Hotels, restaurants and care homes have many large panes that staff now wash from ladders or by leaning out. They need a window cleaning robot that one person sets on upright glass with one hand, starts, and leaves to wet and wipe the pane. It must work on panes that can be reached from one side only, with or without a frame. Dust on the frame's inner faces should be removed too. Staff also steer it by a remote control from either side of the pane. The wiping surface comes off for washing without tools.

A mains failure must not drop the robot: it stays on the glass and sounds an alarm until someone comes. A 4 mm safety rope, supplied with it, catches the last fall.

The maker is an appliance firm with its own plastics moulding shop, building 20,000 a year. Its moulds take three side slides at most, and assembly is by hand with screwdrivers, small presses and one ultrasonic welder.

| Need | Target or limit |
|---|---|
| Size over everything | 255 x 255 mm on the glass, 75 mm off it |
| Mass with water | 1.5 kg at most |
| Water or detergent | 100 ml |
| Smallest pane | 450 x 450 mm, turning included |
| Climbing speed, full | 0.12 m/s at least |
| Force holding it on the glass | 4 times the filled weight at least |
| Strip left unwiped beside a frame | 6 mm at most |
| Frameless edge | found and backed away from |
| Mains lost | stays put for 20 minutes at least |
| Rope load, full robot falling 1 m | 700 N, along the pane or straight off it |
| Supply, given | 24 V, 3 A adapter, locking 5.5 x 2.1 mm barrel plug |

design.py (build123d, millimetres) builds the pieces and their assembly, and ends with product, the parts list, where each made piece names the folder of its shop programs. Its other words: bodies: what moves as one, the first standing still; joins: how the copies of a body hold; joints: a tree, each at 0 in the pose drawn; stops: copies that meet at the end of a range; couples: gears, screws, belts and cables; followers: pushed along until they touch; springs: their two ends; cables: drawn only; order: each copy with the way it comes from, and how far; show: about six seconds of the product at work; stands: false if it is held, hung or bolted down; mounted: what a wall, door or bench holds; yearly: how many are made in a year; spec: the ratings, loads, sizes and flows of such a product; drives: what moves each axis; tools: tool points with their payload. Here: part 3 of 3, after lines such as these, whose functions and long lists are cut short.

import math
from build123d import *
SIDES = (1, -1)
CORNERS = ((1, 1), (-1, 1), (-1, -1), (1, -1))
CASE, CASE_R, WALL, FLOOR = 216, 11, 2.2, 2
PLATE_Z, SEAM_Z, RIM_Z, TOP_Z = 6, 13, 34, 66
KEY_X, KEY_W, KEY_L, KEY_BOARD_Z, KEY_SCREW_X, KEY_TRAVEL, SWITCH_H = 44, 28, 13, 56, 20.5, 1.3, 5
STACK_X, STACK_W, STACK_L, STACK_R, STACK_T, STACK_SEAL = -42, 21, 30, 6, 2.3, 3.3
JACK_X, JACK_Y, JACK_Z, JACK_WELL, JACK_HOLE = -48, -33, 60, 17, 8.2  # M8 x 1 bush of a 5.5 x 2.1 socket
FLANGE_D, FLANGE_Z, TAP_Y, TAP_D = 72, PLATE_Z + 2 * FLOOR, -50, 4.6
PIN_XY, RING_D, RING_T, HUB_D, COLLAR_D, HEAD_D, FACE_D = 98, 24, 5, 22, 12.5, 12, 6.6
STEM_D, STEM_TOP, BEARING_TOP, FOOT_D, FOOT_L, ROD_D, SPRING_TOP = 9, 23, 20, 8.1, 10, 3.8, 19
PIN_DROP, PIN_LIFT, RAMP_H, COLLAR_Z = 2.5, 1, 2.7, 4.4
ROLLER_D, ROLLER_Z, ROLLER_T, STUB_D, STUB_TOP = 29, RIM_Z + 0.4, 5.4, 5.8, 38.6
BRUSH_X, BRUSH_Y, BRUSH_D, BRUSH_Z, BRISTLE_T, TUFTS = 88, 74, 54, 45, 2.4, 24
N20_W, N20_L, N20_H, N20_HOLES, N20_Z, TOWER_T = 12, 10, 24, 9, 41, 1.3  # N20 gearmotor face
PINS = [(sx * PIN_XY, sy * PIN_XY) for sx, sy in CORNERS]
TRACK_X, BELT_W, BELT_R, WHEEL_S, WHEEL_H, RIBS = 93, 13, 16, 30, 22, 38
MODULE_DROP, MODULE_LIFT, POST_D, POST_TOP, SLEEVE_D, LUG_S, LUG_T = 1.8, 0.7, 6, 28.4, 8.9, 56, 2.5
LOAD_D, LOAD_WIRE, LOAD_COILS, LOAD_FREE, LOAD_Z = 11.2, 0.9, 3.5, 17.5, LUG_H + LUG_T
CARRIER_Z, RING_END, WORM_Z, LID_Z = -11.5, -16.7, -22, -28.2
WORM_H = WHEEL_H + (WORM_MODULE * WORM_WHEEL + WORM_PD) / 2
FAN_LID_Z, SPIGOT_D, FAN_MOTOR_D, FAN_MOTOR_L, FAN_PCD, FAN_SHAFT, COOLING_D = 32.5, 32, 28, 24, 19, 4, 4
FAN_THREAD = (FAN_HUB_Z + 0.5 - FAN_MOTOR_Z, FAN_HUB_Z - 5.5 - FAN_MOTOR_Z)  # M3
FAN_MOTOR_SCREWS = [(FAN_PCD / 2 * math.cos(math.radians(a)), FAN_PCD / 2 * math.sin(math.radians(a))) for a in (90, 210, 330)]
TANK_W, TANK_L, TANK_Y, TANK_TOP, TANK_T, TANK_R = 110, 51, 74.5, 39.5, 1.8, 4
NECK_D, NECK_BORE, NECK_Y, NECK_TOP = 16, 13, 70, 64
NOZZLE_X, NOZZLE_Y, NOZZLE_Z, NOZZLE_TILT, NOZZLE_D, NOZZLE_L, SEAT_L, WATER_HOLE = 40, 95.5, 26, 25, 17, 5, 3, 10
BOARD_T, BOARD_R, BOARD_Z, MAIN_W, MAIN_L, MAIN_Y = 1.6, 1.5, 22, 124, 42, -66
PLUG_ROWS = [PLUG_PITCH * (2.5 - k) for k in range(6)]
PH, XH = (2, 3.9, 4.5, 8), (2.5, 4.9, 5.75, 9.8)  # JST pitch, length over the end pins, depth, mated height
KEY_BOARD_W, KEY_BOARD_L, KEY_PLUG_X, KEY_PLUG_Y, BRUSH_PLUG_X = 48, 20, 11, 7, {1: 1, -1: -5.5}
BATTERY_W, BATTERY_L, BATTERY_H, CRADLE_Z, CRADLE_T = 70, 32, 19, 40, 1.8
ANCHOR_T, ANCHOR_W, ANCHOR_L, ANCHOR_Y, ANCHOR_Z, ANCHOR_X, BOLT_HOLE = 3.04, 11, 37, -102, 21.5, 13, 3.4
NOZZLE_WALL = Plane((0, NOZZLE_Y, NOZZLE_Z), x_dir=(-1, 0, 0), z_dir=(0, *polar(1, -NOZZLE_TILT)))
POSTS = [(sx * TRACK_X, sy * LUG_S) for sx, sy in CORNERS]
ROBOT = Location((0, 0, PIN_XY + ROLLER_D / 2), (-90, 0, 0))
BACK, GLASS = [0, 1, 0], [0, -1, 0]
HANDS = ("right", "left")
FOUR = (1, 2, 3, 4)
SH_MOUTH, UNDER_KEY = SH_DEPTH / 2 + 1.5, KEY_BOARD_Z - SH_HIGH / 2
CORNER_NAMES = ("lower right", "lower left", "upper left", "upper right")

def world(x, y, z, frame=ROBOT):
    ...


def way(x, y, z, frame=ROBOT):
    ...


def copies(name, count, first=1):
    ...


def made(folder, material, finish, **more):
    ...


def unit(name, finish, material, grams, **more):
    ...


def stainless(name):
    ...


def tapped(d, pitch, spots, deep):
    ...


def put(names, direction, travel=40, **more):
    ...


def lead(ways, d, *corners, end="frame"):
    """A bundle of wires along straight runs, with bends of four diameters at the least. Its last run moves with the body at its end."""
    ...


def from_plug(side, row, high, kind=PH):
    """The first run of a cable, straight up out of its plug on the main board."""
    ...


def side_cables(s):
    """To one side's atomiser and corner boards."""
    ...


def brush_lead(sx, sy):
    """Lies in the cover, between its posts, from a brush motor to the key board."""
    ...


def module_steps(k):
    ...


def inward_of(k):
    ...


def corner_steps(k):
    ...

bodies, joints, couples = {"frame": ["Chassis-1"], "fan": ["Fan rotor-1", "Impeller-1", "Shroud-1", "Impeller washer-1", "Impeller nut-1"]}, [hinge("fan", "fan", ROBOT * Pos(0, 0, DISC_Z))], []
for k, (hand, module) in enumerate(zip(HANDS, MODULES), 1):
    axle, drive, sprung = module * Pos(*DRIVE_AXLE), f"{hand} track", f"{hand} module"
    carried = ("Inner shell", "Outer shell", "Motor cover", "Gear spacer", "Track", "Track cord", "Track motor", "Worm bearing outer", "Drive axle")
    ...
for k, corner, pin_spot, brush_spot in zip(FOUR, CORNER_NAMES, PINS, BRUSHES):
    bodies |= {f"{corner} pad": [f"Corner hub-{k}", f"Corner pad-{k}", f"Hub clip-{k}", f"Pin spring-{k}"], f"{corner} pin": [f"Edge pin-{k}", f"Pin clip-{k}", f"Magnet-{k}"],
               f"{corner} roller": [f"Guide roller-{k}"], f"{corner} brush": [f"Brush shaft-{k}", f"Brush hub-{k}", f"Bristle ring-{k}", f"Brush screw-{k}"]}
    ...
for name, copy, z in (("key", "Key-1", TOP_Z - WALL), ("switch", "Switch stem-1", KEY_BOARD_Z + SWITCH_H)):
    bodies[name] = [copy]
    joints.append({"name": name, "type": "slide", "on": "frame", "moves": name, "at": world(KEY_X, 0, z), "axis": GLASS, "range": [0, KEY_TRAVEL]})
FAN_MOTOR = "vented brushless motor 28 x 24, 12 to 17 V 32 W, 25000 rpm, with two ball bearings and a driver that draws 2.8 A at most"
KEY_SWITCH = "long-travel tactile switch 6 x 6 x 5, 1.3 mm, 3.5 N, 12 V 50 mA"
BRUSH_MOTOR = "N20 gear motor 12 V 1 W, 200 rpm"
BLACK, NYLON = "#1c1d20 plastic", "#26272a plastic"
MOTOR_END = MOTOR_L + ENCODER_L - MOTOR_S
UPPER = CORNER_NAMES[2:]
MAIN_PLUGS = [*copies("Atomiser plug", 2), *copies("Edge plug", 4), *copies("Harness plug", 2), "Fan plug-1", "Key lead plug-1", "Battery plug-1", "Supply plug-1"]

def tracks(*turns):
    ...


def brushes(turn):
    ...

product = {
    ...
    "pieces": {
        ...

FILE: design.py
        "Drive axle": stainless("ISO2338 3x35"),
        "Idler axle": stainless("ISO2338 3x16"),
        "Fan gasket": made("fan_gasket", "foam", "dark grey foam"),
        "Volute": made("volute", "ABS", BLACK),
        "Fan lid": made("fan_lid", "ABS", BLACK),
        "Exhaust gasket": made("exhaust_gasket", "foam", "dark grey foam"),
        "Impeller": made("impeller", "PC", NYLON),
        "Shroud": made("shroud", "PC", NYLON),
        "Fan motor": unit(FAN_MOTOR, "zinc steel", "steel", 58, threads=tapped(2.5, 0.45, FAN_MOTOR_SCREWS, 4.5)),
        "Fan rotor": unit(FAN_MOTOR, "steel", "steel", 13, threads=[{"male": True, "d": 3, "pitch": 0.5, "from": [0, 0, FAN_THREAD[0]], "to": [0, 0, FAN_THREAD[1]]}]),
        "Impeller washer": {"bought": "ISO7089 M3"},
        "Impeller nut": {"bought": "ISO10511 M3"},
        "Corner hub": made("corner_hub", "PA6", BLACK),
        "Corner pad": made("corner_pad", "foam", "#1487bd foam"),
        "Hub clip": stainless("DIN6799 7"),
        "Edge pin": made("edge_pin", "acetal (POM)", "#38393e plastic"),
        "Pin spring": made("pin_spring", "stainless steel 304", "stainless steel"),
        "Pin clip": {"bought": "DIN6799 2.3"},
        "Magnet": unit("ring magnet N42, 8 x 4 x 2, magnetised along its axis", "nickel steel", "steel", 0.6),
        "Guide roller": made("guide_roller", "acetal (POM)", "white plastic"),
        "Roller washer": stainless("ISO7089 M3"),
        "Brush motor": unit(BRUSH_MOTOR, "zinc steel", "steel", 9, threads=tapped(1.6, 0.35, [(sx * N20_HOLES / 2, 0) for sx in SIDES], -2.5)),
        "Brush shaft": unit(BRUSH_MOTOR, "steel", "steel", 1),
        "Brush hub": made("brush_hub", "PA6", BLACK),
        "Bristle ring": unit("nylon disc brush 54 mm, 24 tufts", "#38342f plastic", "PA6", 3),
        "Bristle strip": unit("self-adhesive nylon strip brush 30.5 x 4.4, 7 high", "#38342f plastic", "PA6", 0.4),
        "Tank": made("tank", "PC", "clear"),
        "Tank lid": made("tank_lid", "PC", "clear"),
        "Tank plug": made("tank_plug", "silicone", "dark grey rubber"),
        "Atomiser": unit("ultrasonic mesh atomiser 108 kHz 1.5 W in a 17 mm silicone ring", "light grey rubber", "silicone", 2),
        "Main board": made("main_board", "FR4", "green plastic"),
        "Corner board": made("corner_board", "FR4", "green plastic"),
        "Key board": made("key_board", "FR4", "green plastic"),
        "Key switch": unit(KEY_SWITCH, "black plastic", "PA6", 0.2),
        "Switch stem": unit(KEY_SWITCH, "black plastic", "PA6", 0.05),
        "Key": made("key", "PC", "light grey plastic"),
        "Sensor tube": made("sensor_tube", "silicone", "light grey rubber"),
        "Battery cradle": made("battery_cradle", "ABS", BLACK),
        "Battery": unit("lithium polymer battery 4S 14.8 V 1100 mAh with protection board, balancer and thermistor", "blue plastic", "plastic", 100),
        "Battery pad": made("battery_pad", "foam", "dark grey foam"),
        "Power socket": unit("locking DC socket 5.5 x 2.1, 24 V 5 A, M8 x 1 bush", "nickel steel", "brass", 4,
                             threads=[{"male": True, "d": 8, "pitch": 1, "from": [0, 0, 0], "to": [0, 0, -8]}]),
        "Socket nut": {"bought": "ISO4035 M8x1"},
        "Rope anchor": made("rope_anchor", "structural steel S355", "zinc steel"),
        "Anchor bolt": stainless("ISO7045 M3x12"),
        "Anchor washer": stainless("ISO7089 M3"),
        "Anchor nut": stainless("ISO10511 M3"),
        "Fan motor screw": {"bought": "ISO7045 M2.5x5"},  # with a locking patch
        "Brush motor screw": {"bought": "ISO7045 M1.6x3"},  # with a locking patch
        "Case screw": {"bought": "TAPPING 2.9x13"},
        "Roller screw": stainless("TAPPING 2.9x6.5"),
        "Brush screw": stainless("TAPPING 2.2x6.5"),
        **{f"{what} screw": {"bought": "TAPPING 2.9x9.5"} for what in ("Plate", "Pier", "Motor cover", "Shell", "Module", "Fan", "Tank", "Cradle")},
        **{f"{what} screw": {"bought": "TAPPING 2.2x6.5"} for what in ("Corner board", "Key board")},
        **{f"{what} plug": unit(f"JST {kind} connector, {ways} ways, header and keyed plug", "white plastic", "PA6", 0.1 * ways) for what, kind, ways in (
            ("Atomiser", "PH", 2), ("Edge", "PH", 3), ("Harness", "PH", 5), ("Key lead", "PH", 8), ("Supply", "XH", 2), ("Fan", "XH", 4), ("Battery", "XH", 5),
            ("Brush", "SH", 2), ("Corner", "SH", 3), ("Key board", "SH", 8))},
    },
    "bodies": bodies,
    "joins": [
        ["Hook sheet-1", "Pad plate-1", "glue"],
        ["Cloth-1", "Hook sheet-1", "glue"],  # held by hook and loop, and peeled off for washing
        ["Outer binding-1", "Cloth-1", "sew"], ["Window binding-1", "Cloth-1", "sew"],
        ["Shroud-1", "Impeller-1", "weld"],  # all welds are ultrasonic
        ["Tank lid-1", "Tank-1", "weld"], ["Tank plug-1", "Tank lid-1", "press"],
        ["Battery pad-1", "Battery-1", "glue"], ["Sensor tube-1", "Chassis-1", "press"],
        ["Exhaust gasket-1", "Cover-1", "glue"], ["Impeller-1", "Fan rotor-1", "press"],
        *[[name, "Tank-1", "press"] for name in copies("Atomiser", 2)],
        *[[name, "Chassis-1", "glue"] for name in copies("Bristle strip", 4)],
        *[[f"{name}-{k}", f"Track rotor-{k}", "press"] for k in (1, 2) for name in ("Worm", "Worm bearing inner")],
        *[[f"Track-{k}", f"Track cord-{k}", "overmould"] for k in (1, 2)],
        *[[f"{a}-{k}", f"{b}-{k}", how] for k in FOUR for a, b, how in (
            ("Corner pad", "Corner hub", "glue"), ("Magnet", "Pin clip", "magnet"), ("Bristle ring", "Brush hub", "weld"),
            ("Corner plug", "Corner board", "solder"))],
        *[[name, "Main board-1", "solder"] for name in MAIN_PLUGS],
        *[[name, "Key board-1", "solder"] for name in ("Key board plug-1", "Key switch-1", *copies("Brush plug", 4))],
    ],
    "joints": joints,
    "couples": couples,  # the worm's lead angle of 4.9 degrees holds the robot when the motors stop
    "stops": [
        *[{"joint": f"{corner} pin", "at": end, "between": [f"{part}-{k}", f"Corner hub-{k}"]}
          for k, corner in zip(FOUR, CORNER_NAMES) for end, part in ((-PIN_DROP, "Magnet"), (PIN_LIFT, "Edge pin"))],
        *[{"joint": f"{hand} module", "at": end, "between": [f"Outer shell-{k}", stop]}
          for k, hand in enumerate(HANDS, 1) for end, stop in ((-MODULE_DROP, "Chassis-1"), (MODULE_LIFT, f"Module washer-{k}"))],
        {"joint": "key", "at": 0, "between": ["Key-1", "Cover-1"]}, {"joint": "key", "at": KEY_TRAVEL, "between": ["Key-1", "Switch stem-1"]},
        *[{"joint": "switch", "at": end, "between": ["Switch stem-1", "Key switch-1"]} for end in (0, KEY_TRAVEL)],
    ],
    "followers": [{"joint": "switch", "between": ["Switch stem-1", "Key-1"], "toward": -1}],  # the switch's dome springs both back
    "springs": [
        *[{"copy": f"Pin spring-{k}", "from": [f"{corner} pin", world(*spot, FOOT_L)], "to": [f"{corner} pad", world(*spot, SPRING_TOP)]}
          for k, corner, spot in zip(FOUR, CORNER_NAMES, PINS)],
        *[{"copy": f"Track spring-{k}", "from": [f"{HANDS[spot[0] < 0]} module", world(*spot, LOAD_Z)], "to": ["frame", world(*spot, POST_TOP)]}
          for k, spot in zip(FOUR, POSTS)],
    ],
    "drives": [
        # Of the fan's 70 N the sprung tracks take 46, the pins 4 and the cloth 20. Climbing full takes 22 N, or 0.17 N m a track,
        # against 28 N of grip on damp glass; the greased gearing passes 52% of the motor's work.
        *[{"joint": f"{hand} track", "by": [f"Track motor-{k}", f"Track rotor-{k}"], "rated": 0.24, "peak": 0.5, "speed": 600} for k, hand in enumerate(HANDS, 1)],
        # The fan can draw 4.1 kPa at 2 l/s; the controller holds 3.7 kPa, which presses the robot on with 70 N.
        {"joint": "fan", "by": ["Fan motor-1", "Fan rotor-1"], "rated": 0.01, "peak": 0.03, "speed": 150000},
        *[{"joint": f"{corner} brush", "by": [f"Brush motor-{k}", f"Brush shaft-{k}"], "rated": 0.025, "peak": 0.08, "speed": 1200} for k, corner in zip(FOUR, CORNER_NAMES)],
    ],
    "tools": [{"on": "Tank-1", "at": world(0, TANK_Y, NOZZLE_Z), "payload_kg": 0.1}],  # the water
    # Rails: VIN 24 V 3 A from the adapter, by the power socket, supply plug, a 4 A fuse and the switch Q8, which blocks current back into the cord;
    #   VM 16.8 V 5 A from the converter U1. Without the cord it is 14.4 V from the battery, by two contacts a pole, a 5 A fuse, the switch Q3
    #   and a 10 A diode. Q3 latches itself on from VM, and stays on until the controller releases it; on battery only fan and alarm run, 2.5 A at most;
    #   VBAT 16.7 V 0.5 A from the charger U9, which ends at 50 mA and stops when the pack's thermistor is outside 0 to 40 C;
    #   +3V3 0.1 A from the converter U2, and 0.2 A more in the alarm's pulses.
    # The gauge U10 counts the battery's charge. Below 0.83 Ah the controller refuses to start, or to go on after a mains failure.
    # Climbing, brushing, spraying and charging together draw 65 W. While a track pushes on the frame, brushes, spray and charger pause: 67 W.
    # As the fan draws more, they pause too, and the controller holds fan and tracks to 3.9 A together: 71 W.
    # Track motors, 0.35 A climbing, limited to 0.9 A: H-bridges U4 and U5; their encoders go to the controller in the same five-wire leads.
    # Fan, 1.9 A, limited to 2.8 A: its own driver on VM, with speed command and tacho in a four-wire lead. With no command it runs at full speed.
    # Brush motors, 0.08 A each, pulsed down to 12 V: switch Q1, by the eight-wire key lead, the key board and two-wire leads in the cover.
    # Edge sensors: a Hall switch on each corner board, by three-wire leads. A lost magnet or a broken lead reads as an edge.
    # Atomisers, 1.5 W each: switches Q6 and Q7 ring the coils L3 and L4 up to 60 V, by two-wire leads. The controller runs only a disc that is under water.
    # Pressure and inertial sensors sit on the main board.
    # Key, lamps and the remote's radio: the key lead. The key stops tracks, brushes and spray; held down, it stops the fan.
    # Only the key lead and the supply lead join cover and chassis; their loops let them be plugged from above with the cover 100 mm up.
    "cables": [
        *side_cables(1), *side_cables(-1), *[wire for corner in CORNERS for wire in brush_lead(*corner)],
        *lead(5, 0.9, *from_plug(1, 2, 44.5), (58, -44, 44.5), (TRACK_X + WORM_Z, -38, WORM_H), (TRACK_X + WORM_Z, -MOTOR_END, WORM_H), end="right module"),
        *lead(5, 0.9, *from_plug(-1, 2, 44.5), (-58, -28, 44.5), (-58, 39, 44.5), (-TRACK_X - WORM_Z, 39, WORM_H), (-TRACK_X - WORM_Z, MOTOR_END, WORM_H), end="left module"),
        *lead(4, 1.2, *from_plug(1, 4, 49, XH), (42, -66, 49), (42, 0, 49), (FAN_MOTOR_D / 2, 0, 49)),
        *lead(8, 0.7, *from_plug(1, 3, 48.5), (50, -40, 48.5), (50, 41, 45), (KEY_X + KEY_PLUG_X, 41, UNDER_KEY), (KEY_X + KEY_PLUG_X, KEY_PLUG_Y + SH_MOUTH, UNDER_KEY)),
        *lead(5, 1.2, *from_plug(-1, 3, 41, XH), (-44, MAIN_Y + PLUG_ROWS[3], 52), (-BATTERY_W / 2, MAIN_Y + PLUG_ROWS[3], 52)),
        *lead(2, 1.4, *from_plug(-1, 4, 47, XH), (-55, -56, 50), (-62, -38, 55), (-61, 24, 57.5), (-75, 24, 57.5), (-73, JACK_Y, 56.5), (-61, JACK_Y, JACK_Z - 11), (JACK_X - 3.25, JACK_Y, JACK_Z - 11)),
    ],
    "order": [
        *module_steps(1), *module_steps(2), *[corner_steps(k) for k in FOUR],
        {"group": "impeller", "steps": [{"put": ["Impeller-1"]}, put("Shroud-1", GLASS)]},
        {"group": "fan", "steps": [{"put": ["Fan lid-1"]}, put(["Fan motor-1", "Fan rotor-1"], BACK), put(copies("Fan motor screw", 3), GLASS), put("@impeller", GLASS), put("Impeller washer-1", GLASS), put("Impeller nut-1", GLASS)]},
        {"group": "tank", "steps": [{"put": ["Tank-1"]}, put("Tank lid-1", BACK), put(copies("Atomiser", 2), way(*NOZZLE_WALL.z_dir))]},
        {"group": "main board", "steps": [{"put": ["Main board-1"]}, put(MAIN_PLUGS, BACK)]},
        *[{"group": f"corner board {k}", "steps": [{"put": [f"Corner board-{k}"]}, put(f"Corner plug-{k}", BACK)]} for k in FOUR],

        {"group": "key board", "steps": [{"put": ["Key board-1"]}, put(["Key board plug-1", *copies("Brush plug", 4)], GLASS), put(["Key switch-1", "Switch stem-1"], BACK)]},
        {"group": "cover", "steps": [
            {"put": ["Cover-1"]}, put([*copies("Brush motor", 4), *copies("Brush shaft", 4)], GLASS), put(copies("Brush motor screw", 8), BACK),
            put("Key-1", GLASS, 50), put("@key board", GLASS, 50), put(copies("Key board screw", 2), GLASS, 50),
            put("Power socket-1", BACK), put("Socket nut-1", GLASS, 50), put("Exhaust gasket-1", GLASS, 50)]},
        {"group": "pad plate", "steps": [{"put": ["Pad plate-1"]}, put("Grille-1", BACK), put("Intake gasket-1", BACK)]},
        {"group": "cloth", "steps": [{"put": ["Cloth-1"]}, put(["Outer binding-1", "Window binding-1"], GLASS)]},
        *[{"group": f"brush {k}", "steps": [{"put": [f"Brush hub-{k}"]}, put(f"Bristle ring-{k}", GLASS)]} for k in FOUR],
        {"put": ["Chassis-1"]},
        *[step for k in FOUR for step in (put(f"@corner {k}", GLASS), put(f"Hub clip-{k}", inward_of(k), 12))],
        put("Rope anchor-1", BACK), put(copies("Anchor washer", 2), GLASS), put(copies("Anchor bolt", 2), GLASS), put(copies("Anchor nut", 2), BACK),
        *[put(f"@corner board {k}", BACK) for k in FOUR], put(copies("Corner board screw", 4), BACK),
        put("@module 1", BACK, 60), put("@module 2", BACK, 60), put(copies("Track spring", 4), BACK), put(copies("Module washer", 4), BACK), put(copies("Module screw", 4), BACK),
        put("Fan gasket-1", BACK), put("Volute-1", BACK), put("@fan", BACK), put(copies("Fan screw", 4), BACK),
        put("@tank", BACK), put(copies("Tank screw", 2), BACK),
        put("Sensor tube-1", BACK), put("@main board", BACK), put("Battery cradle-1", BACK), put(copies("Cradle screw", 4), BACK),
        put("Battery-1", BACK), put("Battery pad-1", BACK), put("@cover", BACK, 60), put(copies("Pier screw", 2), GLASS),
        put("@pad plate", GLASS), put([*copies("Case screw", 8), *copies("Plate screw", 8)], GLASS),
        put(copies("Guide roller", 4), BACK), put(copies("Roller washer", 4), BACK), put(copies("Roller screw", 4), BACK),
        *[step for k, (sx, sy) in zip(FOUR, CORNERS) for step in (put(f"@brush {k}", BACK), put(f"Brush screw-{k}", way(sx, 0, 0)))],
        *[put(f"Bristle strip-{k}", way(sx, 0, 0)) for k, (sx, sy) in zip(FOUR, CORNERS)],
        put("Tank plug-1", BACK), put("Hook sheet-1", GLASS), put("@cloth", GLASS),
    ],
    "show": [
        {"move": {"key": KEY_TRAVEL, **{f"{hand} module": -MODULE_DROP for hand in HANDS}}, "seconds": 0.2},
        {"move": {"key": 0, "fan": 1440, **{f"{hand} module": 0 for hand in HANDS}}, "seconds": 0.8},
        {"move": {"fan": 4320, **tracks(540, -540), **brushes(720), **{f"{c} {part}": 360 for c in CORNER_NAMES for part in ("pad", "roller")}}, "seconds": 2, "steady": True},
        {"move": {"fan": 5040, **{f"{c} pin": -PIN_DROP for c in UPPER}}, "seconds": 0.5, "steady": True},
        {"move": {"fan": 5760, **tracks(360, -360), **{f"{c} pin": 0 for c in UPPER}}, "seconds": 0.5, "steady": True},
        {"move": {"fan": 7200, **tracks(0, -720), **brushes(1080)}, "seconds": 1, "steady": True},
        {"move": {"fan": 8640, **tracks(360, -1080), **brushes(1440)}, "seconds": 1, "steady": True},
    ],
    "stands": False,
    "mounted": ["Cloth-1"],  # no fixing: suction presses cloth and tracks on the pane
    "spec": {
        "size": [2 * BRUSH_X + BRUSH_D, TOP_Z, 2 * PIN_XY + ROLLER_D],  # over bristles and rollers
        "grams": 1200, "volts": 24, "watts": 65,
        # The rope catches the full robot after a metre, upright or tumbling.
        "loads": [{"on": "Rope anchor-1", "newtons": 700, "way": way(*pull), "at": world(0, ANCHOR_Y, ANCHOR_Z + ANCHOR_T / 2)} for pull in ((0, -1, 0), (0, 0, 1))],
        # The air's bore is the height of the impeller's nine passages
        "flows": [{"of": "air", "bar": 0.04, "in": world(0, 0, FLANGE_Z), "out": world(STACK_X, 0, TOP_Z - WALL / 2), "bore": 4},
                  {"of": "water", "bar": 0.005, "in": world(0, NECK_Y, NECK_TOP - 9), "out": world(NOZZLE_X, 0, -TANK_T / 2, ROBOT * NOZZLE_WALL.location), "bore": 6}],
    },
}
